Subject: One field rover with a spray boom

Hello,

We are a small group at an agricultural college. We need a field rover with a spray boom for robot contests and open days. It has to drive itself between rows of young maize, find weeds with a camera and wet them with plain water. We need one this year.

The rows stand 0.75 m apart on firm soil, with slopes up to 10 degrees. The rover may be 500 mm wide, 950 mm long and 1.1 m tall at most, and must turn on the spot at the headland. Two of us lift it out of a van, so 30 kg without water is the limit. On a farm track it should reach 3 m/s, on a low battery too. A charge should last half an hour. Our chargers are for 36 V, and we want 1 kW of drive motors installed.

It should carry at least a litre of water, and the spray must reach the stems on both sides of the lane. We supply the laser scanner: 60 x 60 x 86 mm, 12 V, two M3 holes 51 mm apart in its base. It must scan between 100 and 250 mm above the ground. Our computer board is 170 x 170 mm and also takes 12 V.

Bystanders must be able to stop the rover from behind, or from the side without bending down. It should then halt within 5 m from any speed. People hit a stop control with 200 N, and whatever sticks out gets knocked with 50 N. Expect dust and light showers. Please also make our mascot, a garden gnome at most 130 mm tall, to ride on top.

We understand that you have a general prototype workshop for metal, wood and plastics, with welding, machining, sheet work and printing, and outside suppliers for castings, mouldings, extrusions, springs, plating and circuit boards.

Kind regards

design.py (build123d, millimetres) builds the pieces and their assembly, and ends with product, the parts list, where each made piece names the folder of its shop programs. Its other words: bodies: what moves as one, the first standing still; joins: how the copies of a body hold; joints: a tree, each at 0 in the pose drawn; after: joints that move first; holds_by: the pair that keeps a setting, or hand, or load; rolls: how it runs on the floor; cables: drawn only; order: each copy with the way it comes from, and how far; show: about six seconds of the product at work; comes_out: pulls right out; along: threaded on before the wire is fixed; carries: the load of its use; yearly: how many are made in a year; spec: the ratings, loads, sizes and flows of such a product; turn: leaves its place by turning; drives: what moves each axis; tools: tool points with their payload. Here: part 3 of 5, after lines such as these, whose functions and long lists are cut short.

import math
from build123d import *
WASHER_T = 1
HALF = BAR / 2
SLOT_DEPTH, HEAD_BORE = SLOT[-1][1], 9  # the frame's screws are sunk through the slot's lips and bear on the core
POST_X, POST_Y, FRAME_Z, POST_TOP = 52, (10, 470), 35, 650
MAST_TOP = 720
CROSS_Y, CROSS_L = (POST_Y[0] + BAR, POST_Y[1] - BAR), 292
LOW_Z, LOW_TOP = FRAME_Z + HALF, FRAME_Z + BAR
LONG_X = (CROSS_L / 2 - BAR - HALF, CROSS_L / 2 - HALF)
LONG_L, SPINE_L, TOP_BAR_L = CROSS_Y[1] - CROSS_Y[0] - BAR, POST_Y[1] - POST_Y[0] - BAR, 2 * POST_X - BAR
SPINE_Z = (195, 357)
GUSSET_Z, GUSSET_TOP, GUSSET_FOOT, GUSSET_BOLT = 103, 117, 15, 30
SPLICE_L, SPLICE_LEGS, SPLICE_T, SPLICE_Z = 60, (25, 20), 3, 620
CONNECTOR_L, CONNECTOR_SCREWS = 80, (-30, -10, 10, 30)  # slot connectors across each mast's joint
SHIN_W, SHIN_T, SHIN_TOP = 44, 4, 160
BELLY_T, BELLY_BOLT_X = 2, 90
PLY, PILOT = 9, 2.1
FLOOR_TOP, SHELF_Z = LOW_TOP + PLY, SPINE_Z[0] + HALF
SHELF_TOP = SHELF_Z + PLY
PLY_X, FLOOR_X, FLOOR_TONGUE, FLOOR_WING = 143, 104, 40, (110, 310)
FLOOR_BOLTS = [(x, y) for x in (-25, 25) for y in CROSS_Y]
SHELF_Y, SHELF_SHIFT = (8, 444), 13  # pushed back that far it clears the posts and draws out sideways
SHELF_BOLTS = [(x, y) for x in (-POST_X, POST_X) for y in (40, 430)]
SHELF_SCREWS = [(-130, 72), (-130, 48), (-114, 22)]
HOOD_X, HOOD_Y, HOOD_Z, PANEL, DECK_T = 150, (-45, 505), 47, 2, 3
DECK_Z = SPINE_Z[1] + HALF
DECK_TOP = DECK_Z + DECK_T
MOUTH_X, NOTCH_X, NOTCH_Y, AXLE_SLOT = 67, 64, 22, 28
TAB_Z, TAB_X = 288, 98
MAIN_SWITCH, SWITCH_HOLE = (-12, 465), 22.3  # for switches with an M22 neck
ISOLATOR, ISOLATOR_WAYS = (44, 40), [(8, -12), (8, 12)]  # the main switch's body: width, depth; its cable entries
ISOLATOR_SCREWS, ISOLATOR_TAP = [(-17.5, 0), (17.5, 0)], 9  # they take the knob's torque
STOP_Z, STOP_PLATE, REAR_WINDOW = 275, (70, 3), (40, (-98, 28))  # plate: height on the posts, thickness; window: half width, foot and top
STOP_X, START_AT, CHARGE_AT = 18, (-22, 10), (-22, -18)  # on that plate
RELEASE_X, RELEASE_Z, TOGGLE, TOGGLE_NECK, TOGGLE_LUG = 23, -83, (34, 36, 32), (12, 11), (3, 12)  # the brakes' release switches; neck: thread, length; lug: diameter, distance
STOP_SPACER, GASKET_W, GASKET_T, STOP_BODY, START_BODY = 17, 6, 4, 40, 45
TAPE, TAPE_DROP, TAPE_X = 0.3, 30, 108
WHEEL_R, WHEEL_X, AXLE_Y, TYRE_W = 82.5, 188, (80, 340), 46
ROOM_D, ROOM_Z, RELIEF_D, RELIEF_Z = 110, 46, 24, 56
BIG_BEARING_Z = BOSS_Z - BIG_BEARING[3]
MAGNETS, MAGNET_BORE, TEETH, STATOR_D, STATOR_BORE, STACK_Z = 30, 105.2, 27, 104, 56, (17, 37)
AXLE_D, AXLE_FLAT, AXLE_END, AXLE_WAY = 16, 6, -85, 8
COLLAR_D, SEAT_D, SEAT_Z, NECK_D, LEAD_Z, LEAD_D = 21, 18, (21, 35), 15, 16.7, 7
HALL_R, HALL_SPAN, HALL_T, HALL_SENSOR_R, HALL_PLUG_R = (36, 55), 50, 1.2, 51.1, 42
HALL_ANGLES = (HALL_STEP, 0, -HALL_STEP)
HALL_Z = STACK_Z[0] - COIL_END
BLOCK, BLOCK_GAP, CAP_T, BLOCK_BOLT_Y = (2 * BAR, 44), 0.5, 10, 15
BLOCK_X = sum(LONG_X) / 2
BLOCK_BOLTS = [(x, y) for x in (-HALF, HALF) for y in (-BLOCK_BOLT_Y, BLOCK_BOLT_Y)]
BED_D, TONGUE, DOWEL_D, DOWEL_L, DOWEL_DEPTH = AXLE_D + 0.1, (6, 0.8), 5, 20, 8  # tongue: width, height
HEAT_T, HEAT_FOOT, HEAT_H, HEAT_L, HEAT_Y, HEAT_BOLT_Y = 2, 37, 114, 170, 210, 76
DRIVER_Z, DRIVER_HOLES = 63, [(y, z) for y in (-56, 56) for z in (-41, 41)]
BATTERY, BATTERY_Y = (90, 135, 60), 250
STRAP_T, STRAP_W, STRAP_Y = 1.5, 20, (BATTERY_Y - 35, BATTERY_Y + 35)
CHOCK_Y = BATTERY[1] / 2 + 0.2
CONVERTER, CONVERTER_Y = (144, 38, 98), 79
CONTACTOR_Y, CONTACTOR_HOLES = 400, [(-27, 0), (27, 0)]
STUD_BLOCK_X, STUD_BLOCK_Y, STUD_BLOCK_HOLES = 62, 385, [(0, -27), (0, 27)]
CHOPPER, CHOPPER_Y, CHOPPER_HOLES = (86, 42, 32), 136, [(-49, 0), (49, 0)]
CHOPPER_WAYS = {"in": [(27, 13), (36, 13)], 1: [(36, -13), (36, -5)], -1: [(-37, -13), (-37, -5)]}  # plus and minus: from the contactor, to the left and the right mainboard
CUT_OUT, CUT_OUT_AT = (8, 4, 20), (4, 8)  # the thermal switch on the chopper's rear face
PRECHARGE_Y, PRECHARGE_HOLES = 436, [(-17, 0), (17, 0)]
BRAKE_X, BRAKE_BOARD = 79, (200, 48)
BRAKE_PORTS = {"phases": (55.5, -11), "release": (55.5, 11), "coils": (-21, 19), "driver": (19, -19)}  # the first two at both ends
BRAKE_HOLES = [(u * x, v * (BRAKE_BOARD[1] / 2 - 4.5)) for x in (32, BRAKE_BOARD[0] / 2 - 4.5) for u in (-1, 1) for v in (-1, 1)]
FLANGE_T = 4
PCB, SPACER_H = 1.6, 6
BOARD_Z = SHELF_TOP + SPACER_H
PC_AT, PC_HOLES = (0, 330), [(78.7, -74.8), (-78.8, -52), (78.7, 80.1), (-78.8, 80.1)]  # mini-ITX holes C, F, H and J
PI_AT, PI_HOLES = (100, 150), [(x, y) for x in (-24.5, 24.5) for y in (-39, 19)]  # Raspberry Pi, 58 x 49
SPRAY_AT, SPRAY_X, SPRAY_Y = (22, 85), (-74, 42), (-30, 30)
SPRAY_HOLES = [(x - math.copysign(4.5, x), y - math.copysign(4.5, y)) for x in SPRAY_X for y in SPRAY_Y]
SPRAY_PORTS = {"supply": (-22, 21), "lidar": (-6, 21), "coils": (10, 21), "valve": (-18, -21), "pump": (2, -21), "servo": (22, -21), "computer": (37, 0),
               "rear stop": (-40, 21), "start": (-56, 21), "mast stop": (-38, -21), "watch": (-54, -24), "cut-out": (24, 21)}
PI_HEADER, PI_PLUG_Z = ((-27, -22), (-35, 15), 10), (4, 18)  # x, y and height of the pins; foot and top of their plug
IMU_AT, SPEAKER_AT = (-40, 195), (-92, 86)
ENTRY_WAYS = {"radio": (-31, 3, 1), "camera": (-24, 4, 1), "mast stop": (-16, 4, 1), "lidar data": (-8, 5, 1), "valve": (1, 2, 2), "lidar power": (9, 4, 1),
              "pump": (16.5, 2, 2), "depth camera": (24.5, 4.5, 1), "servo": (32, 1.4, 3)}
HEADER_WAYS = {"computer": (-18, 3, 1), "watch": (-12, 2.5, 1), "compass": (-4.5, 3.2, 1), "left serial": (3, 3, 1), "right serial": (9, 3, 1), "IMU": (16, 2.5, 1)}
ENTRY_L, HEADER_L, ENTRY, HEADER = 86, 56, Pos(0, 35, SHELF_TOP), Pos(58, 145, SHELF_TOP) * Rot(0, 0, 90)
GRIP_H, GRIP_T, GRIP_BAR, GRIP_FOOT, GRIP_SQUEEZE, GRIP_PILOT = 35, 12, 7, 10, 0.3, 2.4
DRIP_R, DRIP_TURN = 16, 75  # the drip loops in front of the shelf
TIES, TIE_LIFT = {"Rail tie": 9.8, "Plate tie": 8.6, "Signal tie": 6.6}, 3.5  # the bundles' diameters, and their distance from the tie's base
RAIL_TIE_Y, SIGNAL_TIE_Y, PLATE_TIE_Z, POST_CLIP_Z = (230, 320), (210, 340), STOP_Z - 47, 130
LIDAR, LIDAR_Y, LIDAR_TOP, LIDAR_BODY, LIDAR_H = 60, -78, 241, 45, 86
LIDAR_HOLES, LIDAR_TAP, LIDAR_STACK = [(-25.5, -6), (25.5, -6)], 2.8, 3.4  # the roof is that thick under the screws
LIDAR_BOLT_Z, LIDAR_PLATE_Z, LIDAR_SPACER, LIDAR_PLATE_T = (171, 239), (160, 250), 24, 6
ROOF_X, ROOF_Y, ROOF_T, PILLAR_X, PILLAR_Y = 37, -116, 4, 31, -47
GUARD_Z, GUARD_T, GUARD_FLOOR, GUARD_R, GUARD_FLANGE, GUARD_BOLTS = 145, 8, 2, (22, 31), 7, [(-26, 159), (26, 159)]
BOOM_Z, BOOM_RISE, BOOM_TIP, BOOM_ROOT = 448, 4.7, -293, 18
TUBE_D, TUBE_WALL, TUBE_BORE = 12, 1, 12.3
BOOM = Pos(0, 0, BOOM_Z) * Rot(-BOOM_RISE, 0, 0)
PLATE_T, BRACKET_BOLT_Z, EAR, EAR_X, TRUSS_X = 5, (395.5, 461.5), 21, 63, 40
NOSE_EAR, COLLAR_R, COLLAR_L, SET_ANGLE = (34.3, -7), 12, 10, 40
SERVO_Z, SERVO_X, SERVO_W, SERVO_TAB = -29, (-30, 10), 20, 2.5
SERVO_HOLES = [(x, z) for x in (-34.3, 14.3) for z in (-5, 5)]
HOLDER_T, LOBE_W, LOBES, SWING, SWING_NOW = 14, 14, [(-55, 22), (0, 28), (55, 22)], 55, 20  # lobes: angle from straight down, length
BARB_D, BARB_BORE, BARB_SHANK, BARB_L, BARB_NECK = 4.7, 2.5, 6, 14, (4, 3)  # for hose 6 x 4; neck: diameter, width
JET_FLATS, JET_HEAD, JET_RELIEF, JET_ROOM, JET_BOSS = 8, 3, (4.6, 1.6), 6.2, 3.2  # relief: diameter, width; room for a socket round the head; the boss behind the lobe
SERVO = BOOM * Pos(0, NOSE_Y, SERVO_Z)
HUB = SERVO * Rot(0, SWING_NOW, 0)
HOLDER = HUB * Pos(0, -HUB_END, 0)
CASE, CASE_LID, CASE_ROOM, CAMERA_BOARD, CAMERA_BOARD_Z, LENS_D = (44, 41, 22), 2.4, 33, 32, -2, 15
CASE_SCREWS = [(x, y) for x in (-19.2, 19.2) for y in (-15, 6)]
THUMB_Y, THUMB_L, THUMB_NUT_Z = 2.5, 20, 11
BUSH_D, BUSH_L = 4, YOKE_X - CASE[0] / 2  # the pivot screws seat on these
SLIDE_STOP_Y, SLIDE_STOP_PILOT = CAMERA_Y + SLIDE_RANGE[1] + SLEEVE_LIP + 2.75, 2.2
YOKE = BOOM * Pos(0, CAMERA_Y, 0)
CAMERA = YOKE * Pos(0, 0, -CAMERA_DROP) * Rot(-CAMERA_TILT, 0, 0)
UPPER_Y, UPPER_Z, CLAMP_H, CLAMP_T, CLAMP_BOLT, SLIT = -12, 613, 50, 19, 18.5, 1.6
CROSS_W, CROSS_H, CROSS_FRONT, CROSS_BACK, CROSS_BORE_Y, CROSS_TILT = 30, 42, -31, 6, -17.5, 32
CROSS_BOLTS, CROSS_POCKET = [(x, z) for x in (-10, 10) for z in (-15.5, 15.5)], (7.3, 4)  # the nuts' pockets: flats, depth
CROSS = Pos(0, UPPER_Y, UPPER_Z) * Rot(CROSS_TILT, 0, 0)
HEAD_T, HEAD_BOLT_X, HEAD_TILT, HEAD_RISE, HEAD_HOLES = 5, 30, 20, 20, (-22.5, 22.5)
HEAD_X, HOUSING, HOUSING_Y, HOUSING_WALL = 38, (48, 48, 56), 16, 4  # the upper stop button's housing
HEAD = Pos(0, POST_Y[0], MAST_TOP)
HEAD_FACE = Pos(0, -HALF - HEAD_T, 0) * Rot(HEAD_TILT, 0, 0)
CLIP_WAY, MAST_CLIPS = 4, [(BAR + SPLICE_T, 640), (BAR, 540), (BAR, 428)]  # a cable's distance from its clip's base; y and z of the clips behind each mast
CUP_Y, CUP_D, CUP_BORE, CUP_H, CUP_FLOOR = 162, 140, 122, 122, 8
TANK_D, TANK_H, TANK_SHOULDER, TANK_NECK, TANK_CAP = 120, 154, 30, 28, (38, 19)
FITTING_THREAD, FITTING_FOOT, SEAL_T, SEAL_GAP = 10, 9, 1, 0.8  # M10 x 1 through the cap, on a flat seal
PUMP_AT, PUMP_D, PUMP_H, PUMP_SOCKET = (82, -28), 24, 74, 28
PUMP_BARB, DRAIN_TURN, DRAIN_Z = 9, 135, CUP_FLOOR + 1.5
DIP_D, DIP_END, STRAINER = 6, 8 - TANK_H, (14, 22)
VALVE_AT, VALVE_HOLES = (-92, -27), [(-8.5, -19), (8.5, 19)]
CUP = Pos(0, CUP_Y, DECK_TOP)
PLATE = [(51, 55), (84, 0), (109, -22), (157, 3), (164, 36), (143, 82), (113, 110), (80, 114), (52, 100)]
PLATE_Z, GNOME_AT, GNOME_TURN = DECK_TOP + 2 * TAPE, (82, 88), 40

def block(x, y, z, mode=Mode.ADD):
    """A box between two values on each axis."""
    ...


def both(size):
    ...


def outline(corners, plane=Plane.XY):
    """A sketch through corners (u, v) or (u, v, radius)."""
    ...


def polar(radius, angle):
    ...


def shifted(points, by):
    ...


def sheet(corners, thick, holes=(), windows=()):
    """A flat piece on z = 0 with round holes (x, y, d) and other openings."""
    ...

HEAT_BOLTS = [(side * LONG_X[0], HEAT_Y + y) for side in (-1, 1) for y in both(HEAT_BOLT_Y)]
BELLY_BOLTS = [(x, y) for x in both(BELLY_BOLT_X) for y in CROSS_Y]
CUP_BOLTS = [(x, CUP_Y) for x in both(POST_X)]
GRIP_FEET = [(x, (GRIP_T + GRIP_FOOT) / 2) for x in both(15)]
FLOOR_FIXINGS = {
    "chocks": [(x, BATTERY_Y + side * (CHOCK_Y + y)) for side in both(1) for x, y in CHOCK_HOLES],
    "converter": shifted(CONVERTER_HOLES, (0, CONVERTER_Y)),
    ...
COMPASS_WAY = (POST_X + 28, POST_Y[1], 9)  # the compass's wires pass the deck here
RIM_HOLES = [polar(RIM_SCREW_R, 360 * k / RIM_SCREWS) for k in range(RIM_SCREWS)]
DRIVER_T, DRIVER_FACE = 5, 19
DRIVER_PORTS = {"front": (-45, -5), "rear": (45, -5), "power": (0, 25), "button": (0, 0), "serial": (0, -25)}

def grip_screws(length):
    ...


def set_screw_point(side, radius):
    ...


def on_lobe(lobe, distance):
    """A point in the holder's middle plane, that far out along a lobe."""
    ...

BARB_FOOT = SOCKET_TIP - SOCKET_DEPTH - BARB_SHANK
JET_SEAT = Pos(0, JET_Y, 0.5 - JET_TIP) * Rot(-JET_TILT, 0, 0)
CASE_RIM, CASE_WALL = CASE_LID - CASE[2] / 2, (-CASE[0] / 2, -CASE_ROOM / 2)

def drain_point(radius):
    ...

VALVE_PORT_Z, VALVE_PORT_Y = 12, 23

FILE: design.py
def make_tank_tape():
    """A band of silver tape from one side panel over the tank to the other; z = 0 is the deck."""
    top, x, over = CUP_FLOOR + TANK_H, HOOD_X, HOOD_X + TAPE + 0.02
    run = [(x, -245, 172, 220, 0), (x, -TAPE_DROP - 4, 136, 184, 0), (over, -TAPE_DROP - 0.5, 135, 183, 0), (over, TAPE + 0.05, 132, 180, 0),
           (88, 104, 140, 176, 0), (52.5, top - 7.5, 116, 164, 5), (38.1, top + 0.2, 108, 154, 9), (16, top + 0.2, 108, 142, 6)]  # x, z, front edge, rear edge, droop of the front edge
    run += [(-u, *rest) for u, *rest in reversed(run[1:])] + [(-x, -90, 144, 190, 0)]
    with BuildPart() as band:
        sections = []
        for k, (u, z, front, rear, droop) in enumerate(run):
            before, after = run[max(k - 1, 0)], run[min(k + 1, len(run) - 1)]
            way = sum((Vector(b[0] - a[0], 0, b[1] - a[1]).normalized() for a, b in ((before, run[k]), (run[k], after)) if a != b), Vector())
            out = Vector(way.Z, 0, -way.X).normalized()
            under = [Vector(u, front, z) - out * droop, Vector(u, (front + rear) / 2, z) - out * 0.05 * droop, Vector(u, rear, z)]
            sections.append(Face(Wire.make_polygon([*under, *(p + out * TAPE for p in reversed(under))])))
        loft(sections, ruled=True)
    return band.part


# ---------------------------------------------------------------- trophy
def make_trophy_plate():
    return sheet(PLATE, DECK_T)


def faceted(rows, sides=8):
    """A low-polygon body through rows (z, x, y, half width, half depth)."""
    corners = [polar(1, 360 * (k + 0.5) / sides) for k in range(sides)]
    loft([outline([(x + w * u, y + d * v) for u, v in corners], Plane.XY.offset(z)) for z, x, y, w, d in rows], ruled=True)


def make_gnome():
    """A garden gnome with a tulip, facing -y."""
    with BuildPart() as gnome:
        faceted([(15, 0, 0, 18.5, 14.5), (21, 0, 0, 21, 17.5), (42, 0, 0, 19.5, 17), (56, 0, 0, 17, 13), (64, 0, 0, 12, 10)])  # coat
        faceted([(46, 0, -12, 6.5, 6.5), (52, 0, -7, 12.5, 12.5), (62, 0, -2, 15.5, 15), (70, 0, -1, 15, 14), (80, 0, -1, 15, 14)])  # beard and face
        faceted([(77, 0, -1, 15.5, 14.5), (80, 0, -1, 19.5, 18.5), (83, 0, -1, 19, 18), (95, 0, 0, 17, 16), (103, 2, 1, 11.5, 11), (109, 2, 1, 7, 6.5), (113, -1, 1, 5, 4), (114, -6, 1, 1.5, 1.5)])  # hat
        faceted([(66, 0, -14, 2.5, 2), (68, 0, -15, 4, 5), (77, 0, -13, 2, 2.5)], 4)  # nose
        for side in both(1):
            faceted([(0, side * 9.5, -3, 8.5, 13), (4, side * 9.5, -3, 8.5, 12.5), (8, side * 9.5, 0, 8, 9), (16, side * 9.5, 0, 8, 10)])  # boot and leg
        for side in both(1):
            block((side * 3, side * 11), (-17.5, -10), (25, 35))  # pocket
            block((side * 3, side * 9), (-15.3, -10), (74, 76))  # brow
            block((side * 3.5, side * 7.5), (-16, -12.5), (71, 73), Mode.SUBTRACT)  # eye
        block(both(3), (-18, -14.8), (62.5, 64), Mode.SUBTRACT)  # mouth
        faceted([(37, 0, 0, 20.6, 18), (40, 0, 0, 20.4, 17.9)])  # belt
        faceted([(28, 16, 0, 3, 4), (40, 16, 0, 7, 8), (57, 12, 0, 3, 4)], 4)  # left arm
        faceted([(31, -14, -9, 4, 4), (37, -16, -12, 8, 8), (47, -16, -12, 8, 8)])  # right hand
        faceted([(46, -19, -14, 3.3, 3.3), (58, -22, -14, 2.7, 2.7), (63, -22, -14, 7, 7), (71, -22, -14, 7.5, 7.5), (74, -22, -14, 3, 3)], 6)  # tulip
        faceted([(45, -19, -14, 2.5, 2.5), (51, -24, -15, 3, 3), (56, -28, -16, 1.2, 1.2)], 4)  # its leaf
    return gnome.part


# ---------------------------------------------------------------- where each copy stands
UP, DOWN, LEFT, RIGHT, REAR, FRONT = (0, 0, 1), (0, 0, -1), (1, 0, 0), (-1, 0, 0), (0, 1, 0), (0, -1, 0)
places = {}


def put(piece, *spots):
    """Notes copies of a piece, and gives their names."""
    known = places.setdefault(piece, [])
    known.extend(spots)
    return [f"{piece}-{k + 1}" for k in range(len(known) - len(spots), len(known))]


def facing(point, way, along=None):
    """A place whose z points that way, and whose y runs along."""
    return Plane(Vector(point), x_dir=Vector(along).cross(Vector(way)) if along else None, z_dir=Vector(way)).location


def heading(place, way=UP):
    return tuple(round(v, 4) for v in (place * Pos(*way)).position - place.position)


def put_on(piece, points, way, lift=0, frame=Pos()):
    return put(piece, *(frame * facing(Vector(p) + Vector(way) * lift, way) for p in points))


def slot_nuts(points, way, along):
    return put("Slot nut", *(facing(p, way, along) for p in points))


def at_height(points, z):
    return [(x, y, z) for x, y in points]


def step(names, way, travel):
    return {"put": names, "from": list(way), "travel": travel}


def group(name, first, *steps):
    return {"group": name, "steps": [{"put": first}, *steps]}

def screwed(screw, points, way, stack, washer=False, frame=Pos(), travel=None):
    """The steps that drive screws, with or without a washer, through a stack of that height above the points."""
    travel, world = travel or int(screw.rpartition("x")[2].split(".")[0]) + 3, heading(frame, way)
    washers = [step(put_on("Washer M5", points, way, stack, frame), world, 3)] if washer else []
    return [*washers, step(put_on(screw, points, way, stack + WASHER_T * washer, frame), world, travel)]


def sunk(screw, points, way):
    """The step that drives screws into a profile's counterbores; the points lie on its face."""
    return screwed(screw, points, way, -SLOT_DEPTH, travel=int(screw.rpartition("x")[2]) + 8)


def names_in(steps):
    return [name for s in steps for name in s["put"]]


order, joins, bodies = [], [], {"frame": []}
POSTS_X = both(POST_X)

# Lower frame
cross_rails = put("Cross rail", *(facing((-CROSS_L / 2, y, LOW_Z), LEFT, way) for y, way in zip(CROSS_Y, (REAR, FRONT))))
long_rails = put("Long rail", *(facing((side * x, CROSS_Y[0] + HALF, LOW_Z), REAR, UP) for x in LONG_X for side in both(1)))
block_bolts = [(side * BLOCK_X + x, y + v) for y in AXLE_Y for side in both(1) for x, v in BLOCK_BOLTS]
gusset_bolts = [(side * (POST_X + GUSSET_BOLT), y) for y in CROSS_Y for side in both(1)]
cross_nuts = []
for y, way in zip(CROSS_Y, (FRONT, REAR)):
    cross_nuts.append([*slot_nuts([(x, y + way[1] * HALF, LOW_Z) for x in POSTS_X], way, LEFT),
                       *slot_nuts([(u, v, LOW_TOP) for u, v in FLOOR_BOLTS + gusset_bolts if v == y], UP, LEFT),
                       *slot_nuts([(u, v, FRAME_Z) for u, v in BELLY_BOLTS if v == y], DOWN, LEFT)])
rail_ends = [[(side * x, y + v, LOW_Z) for x in LONG_X for side in both(1)] for y, v in zip(CROSS_Y, both(HALF))]
order += [
    {"put": cross_rails[:1]}, step(cross_nuts[0], LEFT, CROSS_L), step(long_rails[:2], REAR, 20), step(long_rails[2:], REAR, 20),
    *sunk("Cap screw M5x30", rail_ends[0], FRONT),
    step(slot_nuts(at_height(block_bolts + HEAT_BOLTS, LOW_TOP), UP, REAR), REAR, LONG_L),
    step(cross_rails[1:], REAR, 20), step(cross_nuts[1], LEFT, CROSS_L), *sunk("Cap screw M5x30", rail_ends[1], REAR),
]

# Posts and gussets
posts = put("Post", *(Pos(x, y, FRAME_Z) * Rot(0, 0, turn) for y, turn in zip(POST_Y, (0, 180)) for x in POSTS_X))
gussets = put("Gusset", *(Pos(side * POST_X, y, LOW_TOP) * Rot(0, 0, 90 - 90 * side) for y in CROSS_Y for side in both(1)))
gusset_nuts = put("Nut M5", *(facing((x, y + way[1] * 2.7, GUSSET_Z), (0, -way[1], 0), LEFT) for y, way in zip(CROSS_Y, (FRONT, REAR)) for x in POSTS_X))
shin = put("Shin plate", facing((POST_X, 0, 0), FRONT, UP))
clamp_bolt_z = [UPPER_Z + z for z in both(CLAMP_BOLT)]
mast_nuts = slot_nuts([(x, 0, z) for x in POSTS_X for z in (*LIDAR_BOLT_Z, *BRACKET_BOLT_Z, *clamp_bolt_z)], FRONT, UP)
rear_face = POST_Y[1] + HALF
stop_bolts = [(x, rear_face, STOP_Z) for x in POSTS_X]
order += [
    step(gussets, UP, 20), step(gusset_nuts, UP, 25), *screwed("Button screw M5x20", at_height(gusset_bolts, LOW_TOP), UP, GUSSET_FOOT),
    step(posts[:2], FRONT, 20), step(posts[2:], REAR, 20),
    *sunk("Cap screw M5x25", [(x, 0, LOW_Z) for x in POSTS_X], FRONT), *sunk("Cap screw M5x30", [(-POST_X, 0, GUSSET_Z)], FRONT),
    step(shin, FRONT, 10), *screwed("Button screw M5x40", [(POST_X, 0, GUSSET_Z)], FRONT, SHIN_T, True),
    *sunk("Cap screw M5x25", [(x, rear_face, LOW_Z) for x in POSTS_X], REAR), *sunk("Cap screw M5x30", [(x, rear_face, GUSSET_Z) for x in POSTS_X], REAR),
    step(mast_nuts, UP, POST_TOP), step(slot_nuts(stop_bolts, REAR, UP), UP, POST_TOP),
    step(put("Belly plate", Pos(0, 0, FRAME_Z - BELLY_T)), DOWN, 10), *screwed("Button screw M5x8", at_height(BELLY_BOLTS, FRAME_Z), DOWN, BELLY_T, True),
]

# The battery is strapped to the floor on the bench, while the floor's underside is free
battery, straps = put("Battery", Pos(0, BATTERY_Y, FLOOR_TOP)), put("Battery strap", *(Pos(0, y, FLOOR_TOP) for y in STRAP_Y))
chocks = put("Battery chock", *(Pos(0, BATTERY_Y + side * CHOCK_Y, FLOOR_TOP) * Rot(0, 0, 90 - 90 * side) for side in both(1)))
order += [
    group("floor", put("Floor", Pos(0, 0, LOW_TOP)), step(chocks, UP, 20), *screwed("Tapping screw 2.9x13", at_height(FLOOR_FIXINGS["chocks"], FLOOR_TOP), UP, FLANGE_T),
          step(battery, UP, 30), {"put": straps, "in_place": "threaded"}),
    step(["@floor"], UP, 80), *screwed("Button screw M5x14", at_height(FLOOR_BOLTS, LOW_TOP), UP, PLY),
]
joins += [[band, *battery, "tie"] for band in straps]

# Hub wheels
WHEELS = {f"{end} {hand} wheel": (Plane((side * WHEEL_X, y, WHEEL_R), x_dir=UP, z_dir=(side, 0, 0)).location, side, y)
          for end, y in zip(("front", "rear"), AXLE_Y) for hand, side in (("left", 1), ("right", -1))}
motors, tyres = {}, {}
for wheel, (at, side, y) in WHEELS.items():
    inward, spun = (-side, 0, 0), at * Rot(0, 0, 30 if y == AXLE_Y[0] else 10)
    (axle,), (carrier,), (core,), (winding,) = (put(piece, at) for piece in ("Axle", "Stator carrier", "Stator core", "Winding"))
    (shell,), (cover,), (flux_ring,), (magnets,), (tyre,) = (put(piece, spun) for piece in ("Wheel shell", "Wheel cover", "Flux ring", "Magnet set", "Tyre"))
    grommet = put("Lead grommet", at * facing((AXLE_WAY / 2 + 1, 0, LEAD_Z), LEFT))
    mouth = put("Axle grommet", at * Pos(0, 0, AXLE_END))
    hall = put("Hall board", at * Pos(0, 0, HALL_Z) * Rot(180, 0, 0))
    sensors = put("Hall sensor", *(at * Rot(0, 0, angle) * Pos(HALL_SENSOR_R, 0, STACK_Z[0]) for angle in HALL_ANGLES))
    v_ring, bed_at = put("V-ring", at), Pos(side * BLOCK_X, y, LOW_TOP) * Rot(0, 0, 90 - 90 * side)
    dowel = put("Dowel 5x20", bed_at * Pos(-HALF, 0, DOWEL_DEPTH - DOWEL_L))
    big, small = (put(f"{size} bearing inner ring", at * Pos(0, 0, z)) + put(f"{size} bearing outer ring", at * Pos(0, 0, z)) for size, z in (("Large", BIG_BEARING_Z), ("Small", ROOM_Z)))
    rim_screws = screwed("Sunk screw M4x12", at_height(RIM_HOLES, 0), DOWN, 0, frame=spun)
    bed, cap = put("Axle block", bed_at), put("Axle cap", Pos(side * BLOCK_X, y, WHEEL_R + AXLE_FLAT))
    order += [
        group(f"{wheel} stator", [carrier], step([core, winding], inward, 40), step([axle], inward, 45), step(grommet, UP, 10), step(mouth, inward, 12), step(sensors, inward, 10), step(hall, inward, 10)),
        group(f"{wheel} cover", [cover], step(big, (side, 0, 0), 15)),
        group(wheel, [shell], step([flux_ring], inward, 45), step([magnets], inward, 45), step(small, inward, 60), step([f"@{wheel} stator"], inward, 60),
              step([tyre], inward, 50), step([f"@{wheel} cover"], inward, 107), *rim_screws, step(v_ring, inward, 92)),
        group(f"{wheel} bed", bed, step(dowel, DOWN, 12)), step([f"@{wheel} bed"], UP, 20), step([f"@{wheel}"], UP, 30), step(cap, UP, 10),
        *screwed("Cap screw M5x50", at_height(shifted(BLOCK_BOLTS, (side * BLOCK_X, y)), WHEEL_R + AXLE_FLAT), UP, CAP_T, True),
    ]
    joins += [[flux_ring, shell, "press"], [magnets, flux_ring, "glue"], [small[1], shell, "press"], [big[1], cover, "press"], [tyre, shell, "press"], [*v_ring, axle, "press"], [*dowel, *bed, "press"],
              *(join for sensor in sensors for join in ([sensor, core, "glue"], [sensor, *hall, "solder"])),
              [carrier, axle, "press"], [core, carrier, "press"], [*hall, winding, "glue"], [*grommet, axle, "press"], [*mouth, axle, "press"], *([screw, shell, "glue"] for screw in names_in(rim_screws))]
    bodies[wheel] = [shell, cover, flux_ring, magnets, tyre, big[1], small[1], *names_in(rim_screws)]
    motors[wheel], tyres[wheel] = [core, magnets], tyre

# Electrics on the floor
def on_spacers(piece, at, holes, screw, thick=PCB):
    """The steps that screw a circuit board or a flange to the plywood, on spacers."""
    spots = at_height(holes, 0)
    return [step(put_on("Board spacer", spots, UP, frame=at), UP, 10), step(put(piece, at * Pos(0, 0, SPACER_H)), UP, 20), *screwed(f"Tapping screw {screw}", spots, UP, SPACER_H + thick, frame=at)]


BRAKES = {side: Pos(side * BRAKE_X, HEAT_Y, FLOOR_TOP) * Rot(0, 0, 90 * side) for side in both(1)}
order += [s for at in BRAKES.values() for s in on_spacers("Brake board", at, BRAKE_HOLES, "2.9x16")]
CHOPPER_Z = FLOOR_TOP + SPACER_H
CUT_OUT_PLACE = Pos(CUT_OUT_AT[0], CHOPPER_Y + CHOPPER[1] / 2, CHOPPER_Z + CUT_OUT_AT[1])
order += [*on_spacers("Brake chopper", Pos(0, CHOPPER_Y, FLOOR_TOP), CHOPPER_HOLES, "2.9x16", FLANGE_T), step(put("Thermal cut-out", CUT_OUT_PLACE), UP, 30)]
joins += [["Thermal cut-out-1", "Brake chopper-1", "glue"]]
for hand, side in (("left", 1), ("right", -1)):
    at = Pos(side * PLY_X, HEAT_Y, FLOOR_TOP) * Rot(0, 0, 90 - 90 * side)
    board, spots = at * Pos(-HEAT_T, 0, DRIVER_Z), [(0, y, z) for y, z in DRIVER_HOLES]
    order += [
        group(f"{hand} driver", put("Heat plate", at), step(put("Mainboard", board), (-side, 0, 0), 30), *screwed("Cap screw M3x12", spots, LEFT, HEAT_T, frame=board),
              step(put_on("Lock nut M3", spots, RIGHT, DRIVER_T, board), (-side, 0, 0), 8)),
        step([f"@{hand} driver"], UP, 30), *screwed("Button screw M5x16", at_height([p for p in HEAT_BOLTS if p[0] * side > 0], FLOOR_TOP), UP, HEAT_T),
    ]
boxes = [*put("Converter", Pos(0, CONVERTER_Y, FLOOR_TOP)), *put("Contactor", Pos(0, CONTACTOR_Y, FLOOR_TOP)),
         *put("Fuse holder", Pos(STUD_BLOCK_X, STUD_BLOCK_Y, FLOOR_TOP)), *put("Minus bar", Pos(-STUD_BLOCK_X, STUD_BLOCK_Y, FLOOR_TOP)),
         *put("Precharge resistor", Pos(0, PRECHARGE_Y, FLOOR_TOP))]
box_screws = [p for box in ("converter", "contactor", "blocks", "precharge") for p in FLOOR_FIXINGS[box]]
order += [step(boxes, UP, 30), *screwed("Tapping screw 2.9x13", at_height(box_screws, FLOOR_TOP), UP, FLANGE_T, travel=CONVERTER[2] + 15)]


def stick_on(piece, base, way, *spots):
    """The step that sticks ties or clips on a face that looks that way."""
    names = put(piece, *spots)
    joins.extend([name, base, "glue"] for name in names)
    return step(names, way, 8)


def spine_level(z, bolts, ties=()):
    """Two rails between the posts, each with its slot nuts, and with ties under it."""
    steps = []
    for x in POSTS_X:
        name = f"spine rail {x} {z}"
        nuts = slot_nuts([(u, v, z + HALF) for u, v in bolts if u == x], UP, REAR)
        rail = put("Spine rail", facing((x, POST_Y[0] + HALF, z), REAR, UP))
        steps += [group(name, rail, step(nuts, REAR, SPINE_L), *(stick_on("Rail tie", *rail, DOWN, facing((x, y, z - HALF), DOWN, REAR)) for y in ties)), step([f"@{name}"], (math.copysign(1, x), 0, 0), 25),
                  *sunk("Cap screw M5x30", [(x, 0, z)], FRONT), *sunk("Cap screw M5x30", [(x, rear_face, z)], REAR)]
    return steps


# Shelf and computers
shelf = put("Shelf", Pos(0, 0, SHELF_Z))
order += [*spine_level(SPINE_Z[0], SHELF_BOLTS, RAIL_TIE_Y), {"put": shelf, "path": [[0, SHELF_SHIFT, 0], [-2 * PLY_X, 0, 0]]}, *screwed("Button screw M5x14", at_height(SHELF_BOLTS, SHELF_Z), UP, PLY)]
for piece, at, holes, screw in (("PC", PC_AT, PC_HOLES, "2.9x16"), ("Raspberry Pi", PI_AT, PI_HOLES, "2.2x16"), ("Spray board", SPRAY_AT, SPRAY_HOLES, "2.9x16")):
    order += on_spacers(piece, Pos(*at, SHELF_TOP), holes, screw)
order += screwed("Tapping screw 2.9x6.5", at_height(SHELF_SCREWS, SHELF_TOP), UP, 0)
stuck = put("IMU", Pos(*IMU_AT, SHELF_TOP)) + put("Loudspeaker", Pos(*SPEAKER_AT, SHELF_TOP))
joins += [[name, *shelf, "glue"] for name in stuck]
header_plug = put("Header plug", Pos(*PI_AT, BOARD_Z))
joins += [[*header_plug, "Raspberry Pi-1", "press"]]
order += [step(stuck, UP, 20), step(header_plug, UP, 10)]
for name, at, length in (("Entry", ENTRY, ENTRY_L), ("Header", HEADER, HEADER_L)):
    order += [step(put(f"{name} clamp", at), UP, 20), *screwed("Tapping screw 2.9x13", at_height(GRIP_FEET, 0), UP, FLANGE_T, frame=at),
              step(put(f"{name} bar", at), UP, 10), *screwed("Tapping screw 2.9x16", at_height(grip_screws(length), GRIP_H), UP, GRIP_BAR, frame=at)]
order += spine_level(SPINE_Z[1], CUP_BOLTS)


def clip_at(point, way, along):
    return facing(point, along, way)


# Ties and clips for the long leads inside the hood
order += [
    stick_on("Signal tie", "Spine rail-3", LEFT, *(facing((HALF - POST_X, y, SPINE_Z[1]), LEFT, REAR) for y in SIGNAL_TIE_Y)),
    stick_on("Cable clip", "Spine rail-4", LEFT, *(clip_at((POST_X + HALF, y, SPINE_Z[1]), LEFT, REAR) for y in SIGNAL_TIE_Y)),
    stick_on("Cable clip", posts[3], RIGHT, clip_at((POST_X - HALF, POST_Y[1], POST_CLIP_Z), RIGHT, REAR)),
    stick_on("Cable clip", *shelf, REAR, clip_at((2, SHELF_Y[1], SHELF_Z + PLY / 2), REAR, UP)),
]

# Rear stop button, start button, charge socket and the brakes' release switches
STOP_FACE = rear_face + STOP_SPACER + STOP_PLATE[1]
stop_at, start_at, charge_at = (facing((x, STOP_FACE, STOP_Z + z), REAR, UP) for x, z in ((STOP_X, 0), START_AT, CHARGE_AT))
stop_button, charge_socket, socket_cap = put("Stop button", stop_at), put("Charge socket", charge_at), put("Socket cap", charge_at)
stop_plate, gasket = put("Stop plate", facing((0, STOP_FACE, STOP_Z), FRONT, UP)), put("Window gasket", facing((0, STOP_FACE, STOP_Z), REAR, UP))
releases = [facing((x, STOP_FACE, STOP_Z + RELEASE_Z), REAR, UP) for x in both(RELEASE_X)]
order += [
    group("stop", stop_plate, step(charge_socket, REAR, 20), step(put("Socket nut", charge_at * Pos(0, 0, -STOP_PLATE[1] - 4)), FRONT, 15), step(socket_cap, REAR, 5),
          step(stop_button + put("Start button", start_at), REAR, 55), step(put("Switch nut", *(at * Pos(0, 0, -STOP_PLATE[1] - 5) for at in (stop_at, start_at))), FRONT, 50),
          step(put("Release switch", *(at * Pos(0, 0, -STOP_PLATE[1]) for at in releases)), FRONT, 30), step(put("Toggle boot", *releases), REAR, 30),
          stick_on("Plate tie", *stop_plate, FRONT, facing((0, STOP_FACE - STOP_PLATE[1], PLATE_TIE_Z), FRONT, UP)), step(gasket, REAR, 35)),
    step(put("Stop spacer", *(facing(p, REAR, UP) for p in stop_bolts)), REAR, 10), step(["@stop"], REAR, 55),
    *screwed("Button screw M5x25", stop_bolts, REAR, STOP_SPACER + STOP_PLATE[1]),
]
joins += [[*gasket, *stop_plate, "glue"], [*socket_cap, *charge_socket, "press"]]

# Hood: the panels hang on their tapes alone, so each comes off by itself
deck, front_deck, rear_deck = (put(piece, Pos(0, 0, DECK_Z)) for piece in ("Deck", "Front deck", "Rear deck"))
deck_tape, post_seals = put("Deck tape", Pos(0, 0, DECK_TOP)), put("Post seal", *(Pos(x, POST_Y[1], DECK_Z) for x in POSTS_X))
sides = put("Side panel", *(facing((x, 0, 0), LEFT, UP) for x in (HOOD_X - PANEL, -HOOD_X)))
fronts = put("Front panel", facing((0, HOOD_Y[0] + PANEL, 0), FRONT, UP), facing((0, HOOD_Y[0], 0), REAR, UP))
rear = put("Rear panel", facing((0, HOOD_Y[1], 0), FRONT, UP))
tabs = put("Hood tab", *(Pos(side * (TAB_X + MOUTH_X) / 2, HOOD_Y[0] + PANEL, TAB_Z) * Rot(0, 90 - 90 * side, 0) for side in (1, -1)))
corner_z = (HOOD_Z + DECK_TOP - TAPE_DROP) / 2
front_tapes = put("Front corner tape", *(Pos(side * HOOD_X, HOOD_Y[0], corner_z) * Rot(0, 90 - 90 * side, 0) for side in (1, -1)))
rear_tapes = put("Rear corner tape", *(Pos(side * HOOD_X, HOOD_Y[1], corner_z) * Rot(0, 90 - 90 * side, 0) * Rot(180, 0, 0) for side in (1, -1)))
switch_at, deck_grommet = Pos(*MAIN_SWITCH, DECK_Z), put("Deck grommet", Pos(*COMPASS_WAY[:2], DECK_Z))
order += [
    group("rear deck", rear_deck, step(put("Main switch", switch_at), DOWN, 25), step(put("Switch bezel", switch_at * Pos(0, 0, DECK_T)), UP, 20),
          *screwed("Button screw M3x10", at_height(ISOLATOR_SCREWS, 0), UP, DECK_T, frame=switch_at), step(deck_grommet, UP, 8)),
    step(["@rear deck"], UP, POST_TOP - DECK_Z + 45), {"put": post_seals, "in_place": "poured"}, step(front_deck, UP, POST_TOP - DECK_Z + 5), step(deck, UP, 20),
    *({"put": [panel], "path": [[side * (PANEL + 1), 0, 0], [0, 0, 2 * WHEEL_R]]} for panel, side in zip(sides, (1, -1))),
    *(s for panel, tab in zip(fronts, tabs) for s in (group(f"{panel} with tab", [panel], step([tab], REAR, 10)), step([f"@{panel} with tab"], FRONT, 60))),
    step(rear, REAR, 30), step(front_tapes, FRONT, 35), step(rear_tapes, REAR, 65), step(deck_tape, UP, POST_TOP - DECK_Z + TAPE_DROP),
]
joins += [[*deck_tape, panel, "glue"] for panel in (*deck, *front_deck, *rear_deck, *sides, *fronts, *rear)]
joins += [[seal, other, "glue"] for seal, post in zip(post_seals, posts[2:]) for other in (post, *rear_deck)]
for k, panel in enumerate(sides):
    joins += [[tabs[k], fronts[k], "glue"], [front_tapes[k], panel, "glue"], [front_tapes[k], fronts[k], "glue"], [rear_tapes[k], panel, "glue"], [rear_tapes[k], *rear, "glue"]]

# Tank, pump and valve
tank_top = CUP * Pos(0, 0, CUP_FLOOR + TANK_H)
cup, tank, tank_cap, fitting = put("Tank cup", CUP), put("Tank", CUP * Pos(0, 0, CUP_FLOOR)), put("Tank cap", tank_top), put("Tank fitting", tank_top)
pump, valve_holes = put("Pump", CUP * Pos(*PUMP_AT, CUP_FLOOR)), at_height(shifted(VALVE_HOLES, VALVE_AT), CUP_FLOOR)
valve_inserts, tank_tape = put_on("Insert M3", valve_holes, UP, frame=CUP), put("Tank tape", Pos(0, 0, DECK_TOP))
DRAIN = CUP * facing(drain_point(CUP_D / 2 - BARB_SHANK), polar(1, DRAIN_TURN))
drain_barb, strainer = put("Hose barb", DRAIN), put("Strainer", tank_top * Pos(0, 0, DIP_END))
order += [
    group("cup", cup, step(drain_barb, heading(DRAIN), 10)), step(["@cup"], UP, 20), *screwed("Sunk screw M5x16", at_height(CUP_BOLTS, DECK_TOP), UP, CUP_FLOOR), step(valve_inserts, UP, 8),
    step(put("Valve", CUP * Pos(*VALVE_AT, CUP_FLOOR)), UP, 20), *screwed("Cap screw M3x8", valve_holes, UP, FLANGE_T, frame=CUP),
    group("cap", tank_cap, step(put("Fitting seal", tank_top * Pos(0, 0, TANK_CAP[1] + (SEAL_GAP - SEAL_T) / 2)), UP, 5), step(fitting, UP, TANK_H + 20),
          step(put("Fitting nut", tank_top * Pos(0, 0, TANK_CAP[1] - 8)), DOWN, TANK_H + 20), step(strainer, DOWN, 25)),
    step(pump, UP, 30), step(tank, UP, CUP_H), step(["@cap"], UP, TANK_H + 20), {"put": tank_tape, "in_place": "wound"},  # the tape is laid over the tank and stuck down
]
joins += [*([insert, *cup, "press"] for insert in valve_inserts), [*pump, *cup, "glue"], [*drain_barb, *cup, "glue"], [*strainer, *fitting, "press"], [*tank, *cup, "rests"], *([*tank_tape, panel, "glue"] for panel in sides)]

# Lidar
LIDAR_AT = Pos(0, LIDAR_Y, LIDAR_TOP)
lidar_carrier, lidar_tape = put("Lidar carrier", Pos()), put("Lidar tape", Pos(0, 0, LIDAR_TOP + ROOF_T))
lidar_guard, visor_tape = put("Lidar guard", Pos()), put("Visor tape", LIDAR_AT)
guard_spots = [(x, PILLAR_Y, z) for x, z in GUARD_BOLTS]
guard_inserts = put_on("Insert M4", guard_spots, FRONT)
order += [
    group("lidar", lidar_carrier, step(guard_inserts, FRONT, 10), step(put("Lidar", LIDAR_AT) + put("Lidar window", LIDAR_AT), DOWN, 130),
          *screwed("Button screw M3x6", at_height(LIDAR_HOLES, 0), UP, LIDAR_STACK, frame=LIDAR_AT), step(lidar_guard, DOWN, 30), *screwed("Cap screw M4x12", guard_spots, FRONT, GUARD_FLANGE)),
    step(put("Lidar spacer", *(Pos(x, 0, 0) for x in POSTS_X)), FRONT, 30), step(["@lidar"], FRONT, 60),
    *screwed("Cap screw M5x35", [(x, 0, z) for x in POSTS_X for z in LIDAR_BOLT_Z], FRONT, LIDAR_SPACER + LIDAR_PLATE_T), step(lidar_tape, UP, 30), step(visor_tape, (0.6, -0.8, 0), 15),
]
joins += [*([insert, *lidar_carrier, "press"] for insert in guard_inserts), [*lidar_tape, *lidar_carrier, "glue"], [*visor_tape, "Lidar-1", "glue"]]

# Boom and spray head
nose, boom, servo_spots = put("Nose plate", BOOM), put("Boom", BOOM * facing((0, BOOM_ROOT, 0), FRONT, UP)), [(x, 0, z) for x, z in SERVO_HOLES]
servo, servo_inserts = put("Servo case", SERVO) + put("Servo output", HUB), put_on("Insert M3", servo_spots, FRONT, frame=SERVO)
ALONG_BOOM = heading(BOOM, FRONT)
set_ways = [tuple(Vector(set_screw_point(side, 1)) - Vector(set_screw_point(side, 0))) for side in both(1)]
set_inserts = [put_on("Insert M3", [set_screw_point(side, COLLAR_R - 0.3)], way, frame=BOOM) for side, way in zip(both(1), set_ways)]
holder, jet, jet_insert = put("Nozzle holder", HOLDER), put("Jet", HOLDER * JET_SEAT), put("Insert M6", HOLDER * JET_SEAT * Pos(0, 0, JET_HEAD) * Rot(180, 0, 0))
BARB = HOLDER * facing(on_lobe(2, BARB_FOOT), Vector(on_lobe(2, 1)) - Vector(on_lobe(2, 0)))
barb = put("Hose barb", BARB)
hub_screw = screwed("Cap screw M3x20", [(0, 0, 0)], FRONT, HOLDER_T, frame=HOLDER)
order += [
    group("nose", nose, step(servo_inserts, ALONG_BOOM, 8), *(step(insert, heading(BOOM, way), 8) for insert, way in zip(set_inserts, set_ways)),
          step(servo, heading(BOOM, DOWN), 30), *screwed("Cap screw M3x6", servo_spots, FRONT, SERVO_TAB, frame=SERVO)),
    step(put("Back plate", Pos()), FRONT, 20), step(put("Right truss", Pos()), FRONT, 10), step(["@nose"], LEFT, 15), step(put("Left truss", Pos()), LEFT, 15),
    *screwed("Button screw M5x16", [(x, 0, z) for x in POSTS_X for z in BRACKET_BOLT_Z], FRONT, 2 * PLATE_T, True), step(boom, ALONG_BOOM, 160),
    *(s for side, way in zip(both(1), set_ways) for s in screwed("Cap screw M3x8", [set_screw_point(side, TUBE_D / 2)], way, 8, frame=BOOM)),
    *screwed("Tapping screw 2.9x6.5", [(0, SLIDE_STOP_Y, 0)], DOWN, TUBE_D / 2, frame=BOOM),
    group("nozzle", holder, *(step(piece, heading(HOLDER * JET_SEAT, DOWN), 12) for piece in (jet_insert, jet)), step(barb, heading(BARB), 18)), step(["@nozzle"], ALONG_BOOM, 8), *hub_screw,
]
joins += [*([insert, *nose, "press"] for insert in (*servo_inserts, *set_inserts[0], *set_inserts[1])), [*jet_insert, *holder, "press"], [*barb, *holder, "glue"], [*names_in(hub_screw), servo[1], "glue"]]
bodies["nozzle"] = [servo[1], *holder, *jet_insert, *jet, *barb, *names_in(hub_screw)]

# Boom camera
yoke, case, thumb = put("Camera yoke", YOKE), put("Camera case", CAMERA), put("Thumb screw", YOKE * Pos(0, THUMB_Y, TUBE_D / 2 + THUMB_L))
thumb_nut, lens_way = put("Nut M4", YOKE * Pos(0, THUMB_Y, THUMB_NUT_Z) * Rot(0, 0, 90)), heading(CAMERA, DOWN)
pivots = [((side * CASE[0] / 2, 0, 0), (side, 0, 0)) for side in both(1)]
pivot_inserts = [put_on("Insert M3", [point], way, frame=CAMERA) for point, way in pivots]
friction_washers = [put_on("Friction washer", [point], way, frame=CAMERA) for point, way in pivots]
closing = [*(step(insert, way, 8) for insert, (_, way) in zip(pivot_inserts, pivots)), step(put("Camera grommet", CAMERA), lens_way, 20), step(put("Board camera", CAMERA), lens_way, 20),
           step(put("Camera lid", CAMERA), lens_way, 25), *screwed("Tapping screw 2.2x9.5", at_height(CASE_SCREWS, CASE_RIM), DOWN, CASE_LID, frame=CAMERA)]
pivot_screws = [s for point, way in pivots for s in (step(put_on("Pivot bush", [point], way, frame=CAMERA), way, 8), *screwed("Cap screw M3x10", [point], way, BUSH_L, frame=CAMERA))]
order += [
    group("camera", case, *closing),
    group("yoke", yoke, step(thumb_nut, ALONG_BOOM, 15), step(thumb, heading(BOOM), 20), *(step(washer, way, 4) for washer, way in zip(friction_washers, (LEFT, RIGHT))),
          step(["@camera"], heading(BOOM, DOWN), 35), *pivot_screws), step(["@yoke"], ALONG_BOOM, 65),
]
joins += [[*insert, *case, "press"] for insert in pivot_inserts] + [[screw, *insert, "glue"] for screw, insert in zip(names_in(pivot_screws)[1::2], pivot_inserts)]
bodies |= {"yoke": yoke + thumb_nut + friction_washers[0] + friction_washers[1], "thumb screw": thumb, "camera": [*case, *names_in(closing + pivot_screws)]}

# Upper cross tube
cross_clamp, cross_tube = put("Cross clamp", CROSS), put("Cross tube", facing((-POST_X - HALF, UPPER_Y, UPPER_Z), LEFT))
tube_clamps = put("Tube clamp", *(Pos(x, 0, UPPER_Z) for x in POSTS_X))
cross_clamp_nuts = put("Nut M4", *(CROSS * facing((x, CROSS_FRONT + CROSS_POCKET[1], z), FRONT, LEFT) for x, z in CROSS_BOLTS))
order += [
    group("cross tube", cross_clamp, step(cross_clamp_nuts, heading(CROSS, FRONT), 10), step(cross_tube, LEFT, 85), *screwed("Cap screw M4x45", [(x, CROSS_BACK, z) for x, z in CROSS_BOLTS], REAR, 0, frame=CROSS),
          step(tube_clamps[:1], RIGHT, 25), step(tube_clamps[1:], LEFT, 25)),
    step(["@cross tube"], FRONT, 40), *screwed("Cap screw M5x25", [(x, 0, z) for x in POSTS_X for z in clamp_bolt_z], FRONT, CLAMP_T, True),
]
joins += [[*cross_tube, clamp, "clamp"] for clamp in cross_clamp + tube_clamps]

# Mast extensions and head
extensions = put("Mast extension", *(Pos(x, POST_Y[0], POST_TOP) * Rot(0, 0, math.copysign(90, x)) for x in POSTS_X))
corner_x, corner_y = POST_X + HALF + SPLICE_T, POST_Y[0] + HALF + SPLICE_T
strips = put("Splice strip", Pos(-corner_x, corner_y, SPLICE_Z + SPLICE_L) * Rot(180, 0, 0), Pos(corner_x, corner_y, SPLICE_Z) * Rot(0, 0, 180))
head_bolts, depth_camera_at = [(x, POST_Y[0], MAST_TOP) for x in both(HEAD_BOLT_X)], HEAD * HEAD_FACE * Pos(0, 0, HEAD_RISE)
splices = [facing(Vector(x, POST_Y[0], POST_TOP) + Vector(way) * HALF, way, UP) for x in POSTS_X for way in (REAR, (math.copysign(1, x), 0, 0))]
lower_sets, upper_sets = ([step(put("Set screw M5x6", *(at * Pos(0, y, 6 - SLOT_DEPTH) for y in spots)), heading(at), 8) for at in splices] for spots in (CONNECTOR_SCREWS[:2], CONNECTOR_SCREWS[2:]))
mast_stop_at = HEAD * Pos(0, HOUSING_Y, HEAD_T + HOUSING[2])
stop_button += put("Stop button", mast_stop_at)

order += [
    step(put("Slot connector", *splices), UP, CONNECTOR_L), *lower_sets, step(extensions, UP, CONNECTOR_L), *upper_sets, step(strips[:1], RIGHT, 25), step(strips[1:], LEFT, 25),
    group("top bar", put("Top bar", facing((-TOP_BAR_L / 2, POST_Y[0], MAST_TOP - HALF), LEFT, UP)), step(slot_nuts(head_bolts, UP, LEFT), LEFT, TOP_BAR_L)), step(["@top bar"], UP, 25),
    *(s for side in both(1) for s in sunk("Cap screw M5x30", [(side * (POST_X + HALF), POST_Y[0], MAST_TOP - HALF)], (side, 0, 0))),
    group("head", put("Head bracket", HEAD), step(put("Depth camera", depth_camera_at), heading(depth_camera_at, FRONT), 10),
          *screwed("Cap screw M3x8", [(x, 0, 0) for x in HEAD_HOLES], REAR, HEAD_T, frame=depth_camera_at)),
    group("mast stop", put("Stop housing", HEAD * Pos(0, 0, HEAD_T)), step(stop_button[1:], UP, 50), step(put("Switch nut", mast_stop_at * Pos(0, 0, -HOUSING_WALL - 5)), DOWN, HOUSING[2])),
    step(["@head"], UP, 10), step(["@mast stop"], UP, 40), *screwed("Button screw M5x16", head_bolts, UP, 2 * HEAD_T, True),
]
order += [stick_on("Cable clip", bars[k], REAR, Pos(x, y, z)) for k, x in enumerate(POSTS_X) for bars, (y, z) in zip((strips, posts, posts), MAST_CLIPS)]
joins += [[strip, bar, "glue"] for k, strip in enumerate(strips) for bar in (posts[k], extensions[k])]

# Compass, radio, tapes and trophy
RADIO_Z, RADIO_X = 468, -POST_X - HALF - 4
compass, radio = put("Compass", Pos(POST_X, POST_Y[1], POST_TOP)), put("Radio stick", Pos(RADIO_X, POST_Y[1], RADIO_Z))
wraps = put("Post tape", Pos(POST_X, POST_Y[1], POST_TOP - 52), Pos(-POST_X, POST_Y[0], 265)) + put("Radio tape", Pos(-POST_X, POST_Y[1], RADIO_Z + 3))
mast_tape, trophy_tape = put("Mast tape", Pos(-POST_X, POST_Y[0], 475)), put("Trophy tape", Pos(HOOD_X + TAPE, HOOD_Y[0] - TAPE, DECK_TOP + TAPE))
plate, gnome = put("Trophy plate", Pos(0, 0, PLATE_Z)), put("Gnome", Pos(*GNOME_AT, PLATE_Z + DECK_T) * Rot(0, 0, GNOME_TURN))
order += [step(compass, UP, 10), step(radio, RIGHT, 10), {"put": wraps, "in_place": "wound"}, step(mast_tape, FRONT, 25), step(trophy_tape, (0.6, -0.6, 0.5), 20), step(plate, UP, 5), step(gnome, UP, 20)]
joins += [[*compass, posts[3], "glue"], [*radio, wraps[2], "glue"], *([wrap, posts[k], "glue"] for wrap, k in zip(wraps, (3, 0, 2))), [*mast_tape, posts[0], "glue"],
          [*trophy_tape, *deck_tape, "glue"], [*plate, *trophy_tape, "glue"], [*gnome, *plate, "glue"]]


# ---------------------------------------------------------------- cables and hoses
def cable(d, finish, stations):
    return {"d": d, "finish": finish, "through": [[body, [round(v, 2) for v in point], [round(v, 3) for v in way.normalized()]] for body, point, way in stations]}


def runs(d, *corners, frame=Pos()):
    """Straight runs between corners, each rounded to three and a half diameters."""
    points = [(frame * Pos(*c)).position for c in corners]
    stations = [("frame", points[0], points[1] - points[0])]
    for a, b, c in zip(points, points[1:], points[2:]):
        into, out = (b - a).normalized(), (c - b).normalized()
        reach = max(3.5 * d * math.tan(math.radians(into.get_angle(out)) / 2), d)
        stations += [("frame", b - into * reach, into), ("frame", b + out * reach, out)]
    return [*stations, ("frame", points[-1], points[-1] - points[-2])]


def curve(*stops, start=None, end=None, on="frame", carried=1):
    """A free curve through points, or through pairs of point and way; the first ones may ride on a moving body."""
    points = [Vector(stop[0] if len(tuple(stop)) == 2 else stop) for stop in stops]
    chords = [(b - a).normalized() for a, b in zip(points, points[1:])]
    ways = [Vector(start or chords[0]), *(a + b for a, b in zip(chords, chords[1:])), Vector(end or chords[-1])]
    return [(on if k < carried else "frame", p, Vector(stop[1]) if len(tuple(stop)) == 2 else way) for k, (stop, p, way) in enumerate(zip(stops, points, ways))]


def laid(d, finish, *corners, frame=Pos()):
    return cable(d, finish, runs(d, *corners, frame=frame))


def hung(d, finish, *points, **ends):
    return cable(d, finish, curve(*points, **ends))


def untwisted(across, stations):
    """A sideways direction, carried along stations without twist."""
    across, last = Vector(across), stations[0][2].normalized()
    for _, _, way in stations:
        way = way.normalized()
        across, last = across - (last + way) * (across.dot(way) / (1 + last.dot(way))), way
        yield across


def abreast(d, wires, before, after, across=LEFT):
    """Wires (finish, sideways, over) that keep their places round one way; between its two stretches, sideways points across."""
    sides = [*reversed([*untwisted(across, before[::-1])]), *untwisted(across, after)]
    return [cable(d, finish, [(body, point + side * u + way.normalized().cross(side) * v, way) for (body, point, way), side in zip(before + after, sides)]) for finish, u, v in wires]


def row(d, *finishes):
    return [(finish, d * (k - (len(finishes) - 1) / 2), 0) for k, finish in enumerate(finishes)]


GRIP_Z, OVER_Z, DRIP_RISE = SHELF_TOP + GRIP_H, BOARD_Z + 51, DRIP_R * (1 - math.cos(math.radians(DRIP_TURN)))
ENTRY_Y = [ENTRY.position.Y + y for y in both(GRIP_T / 2)]
DRIP_Y, DRIP_Z = ENTRY_Y[0] - 2 * DRIP_R * math.sin(math.radians(DRIP_TURN)), GRIP_Z - 2 * DRIP_RISE


def drip(name):
    """Where a lead from outside starts its drip loop, heading down."""
    return ENTRY_WAYS[name][0], DRIP_Y - DRIP_R, DRIP_Z + DRIP_R


def led_in(name, finishes, outside, *inside):
    """A lead from outside: its lowest point hangs in front of the shelf, and it climbs from there to the entry clamp."""
    x, d, _ = ENTRY_WAYS[name]
    loop = [((x, DRIP_Y, DRIP_Z), REAR), ((x, (DRIP_Y + ENTRY_Y[0]) / 2, DRIP_Z + DRIP_RISE), (0, *polar(1, DRIP_TURN))), ((x, ENTRY_Y[0], GRIP_Z), REAR)]
    return abreast(d, row(d, *finishes), outside + [("frame", Vector(p), Vector(way)) for p, way in loop], runs(d + 0.5 * (len(finishes) - 1), (x, ENTRY_Y[1], GRIP_Z), *inside))


def over_board(name):
    """The corners that lift a lead from the entry clamp over the spray board."""
    return (ENTRY_WAYS[name][0], ENTRY_Y[1] + 8, GRIP_Z), (ENTRY_WAYS[name][0], ENTRY_Y[1] + 30, OVER_Z)


def from_pi(name, x):
    """The corners from the Raspberry Pi's pins through the header clamp, as far as x."""
    pin, y = PI_AT[0] + sum(PI_HEADER[0]) / 2, HEADER.position.Y + HEADER_WAYS[name][0]
    return (pin, y, BOARD_Z + PI_HEADER[2]), (pin, y, GRIP_Z), (x, y, GRIP_Z)


def spray_port(name, z=BOARD_Z + PCB + 2.2):
    return *shifted([SPRAY_PORTS[name]], SPRAY_AT)[0], z


def spray_plug(name, z):
    """The last two corners of a lead that comes down from z into a plug of the spray board."""
    return spray_port(name, z), spray_port(name)


def wire_pair(name):
    """The corners from the entry clamp to a plug in the spray board's front row."""
    return (ENTRY_WAYS[name][0], ENTRY_Y[1] + 3, GRIP_Z), *spray_plug(name, GRIP_Z)


def driver_port(side, name, aside=0):
    return side * (PLY_X - HEAT_T - DRIVER_FACE), HEAT_Y + DRIVER_PORTS[name][0] + aside, FLOOR_TOP + DRIVER_Z + DRIVER_PORTS[name][1]


def brake_plug(side, name, z, toward=None):
    """The last two corners of a lead that comes down from z into a plug of a brake board, at its front (-1) or rear (1) end if it has two."""
    u, v = BRAKE_PORTS[name]
    x, y, top = point_on(BRAKES[side], (u * side * toward if toward else u, v, SPACER_H + PCB + 2.2))
    return (x, y, z), (x, y, top)


def chopper_terminal(name, pole, z):
    """The last two corners of a lead that comes down from z into the chopper's plus (0) or minus (1) terminal."""
    x, y = shifted(CHOPPER_WAYS[name], (0, CHOPPER_Y))[pole]
    return (x, y, z), (x, y, CHOPPER_Z + CHOPPER[2])


def switch_way(k, z=DECK_Z - ISOLATOR[1]):
    return *shifted(ISOLATOR_WAYS, MAIN_SWITCH)[k], z


def pc_socket(x):
    """The last two points of a cable that is plugged into the PC."""
    return (x, PC_AT[1] - 120, BOARD_Z + 20), (x, PC_AT[1] - 85, BOARD_Z + 20)


def under_rail(side, outer, upper, *along):
    """Points of one of the four leads that are tied under a lower spine rail."""
    return [(side * (POST_X + 2.05 * outer), y, SPINE_Z[0] - HALF - TIE_LIFT - TIES["Rail tie"] / 2 + 2.05 * upper) for y in along]


def beside_rail(angle):
    """The run of one of the three leads that are tied to the right upper rail."""
    x, z = polar(1.76, angle)
    return [(HALF - POST_X + TIE_LIFT + TIES["Signal tie"] / 2 + x, y, SPINE_Z[1] + z) for y in (SIGNAL_TIE_Y[0] - 15, SIGNAL_TIE_Y[1] + 15)]


def down_plate(x, y, foot):
    """The run of a lead through the tie on the stop plate, and on down between the release switches."""
    return [(x, STOP_FACE - STOP_PLATE[1] - TIE_LIFT - TIES["Plate tie"] / 2 + y, z) for z in (PLATE_TIE_Z + 16, foot)]


def down_mast(side):
    """The points of a lead in the three clips behind a mast."""
    return [((side * POST_X, y + CLIP_WAY, z + v), DOWN) for y, z in MAST_CLIPS for v in (5, -5)]


def point_on(frame, point):
    return (frame * Pos(*point)).position


RED, BLACK, LIGHT, HOSE = "#c8202c plastic", "black plastic", "grey plastic", "#1fa84f plastic"
STUD_Z, COIL_Z, TERMINALS = FLOOR_TOP + 24, FLOOR_TOP + 34, (CONVERTER_Y + CONVERTER[1] / 2 + 10, FLOOR_TOP + 70)
PLUG, STUD_Y = (BATTERY_Y + BATTERY[1] / 2 + 16, FLOOR_TOP + 34), [STUD_BLOCK_Y + y for y in both(12)]
CONTACT_Z, STOP_Y, START_Y, START_Z = FLOOR_TOP + 58, STOP_FACE - STOP_BODY - 5, STOP_FACE - START_BODY - 5, STOP_Z + START_AT[1]
CHARGE_Z, POWER_Z, TOGGLE_Y = STOP_Z + CHARGE_AT[1], driver_port(1, "power")[2], STOP_FACE - STOP_PLATE[1] - TOGGLE[2]
VALVE_PORTS = [point_on(CUP, (VALVE_AT[0], VALVE_AT[1] + y, CUP_FLOOR + VALVE_PORT_Z)) for y in both(VALVE_PORT_Y)]
COMPASS_WIRES = (("yellow plastic", 1, -0.66, -0.66), (LIGHT, 1, 0.66, -0.66), ("orange plastic", -1, -0.66, 0.66), ("yellow plastic", -1, 0.66, 0.66))
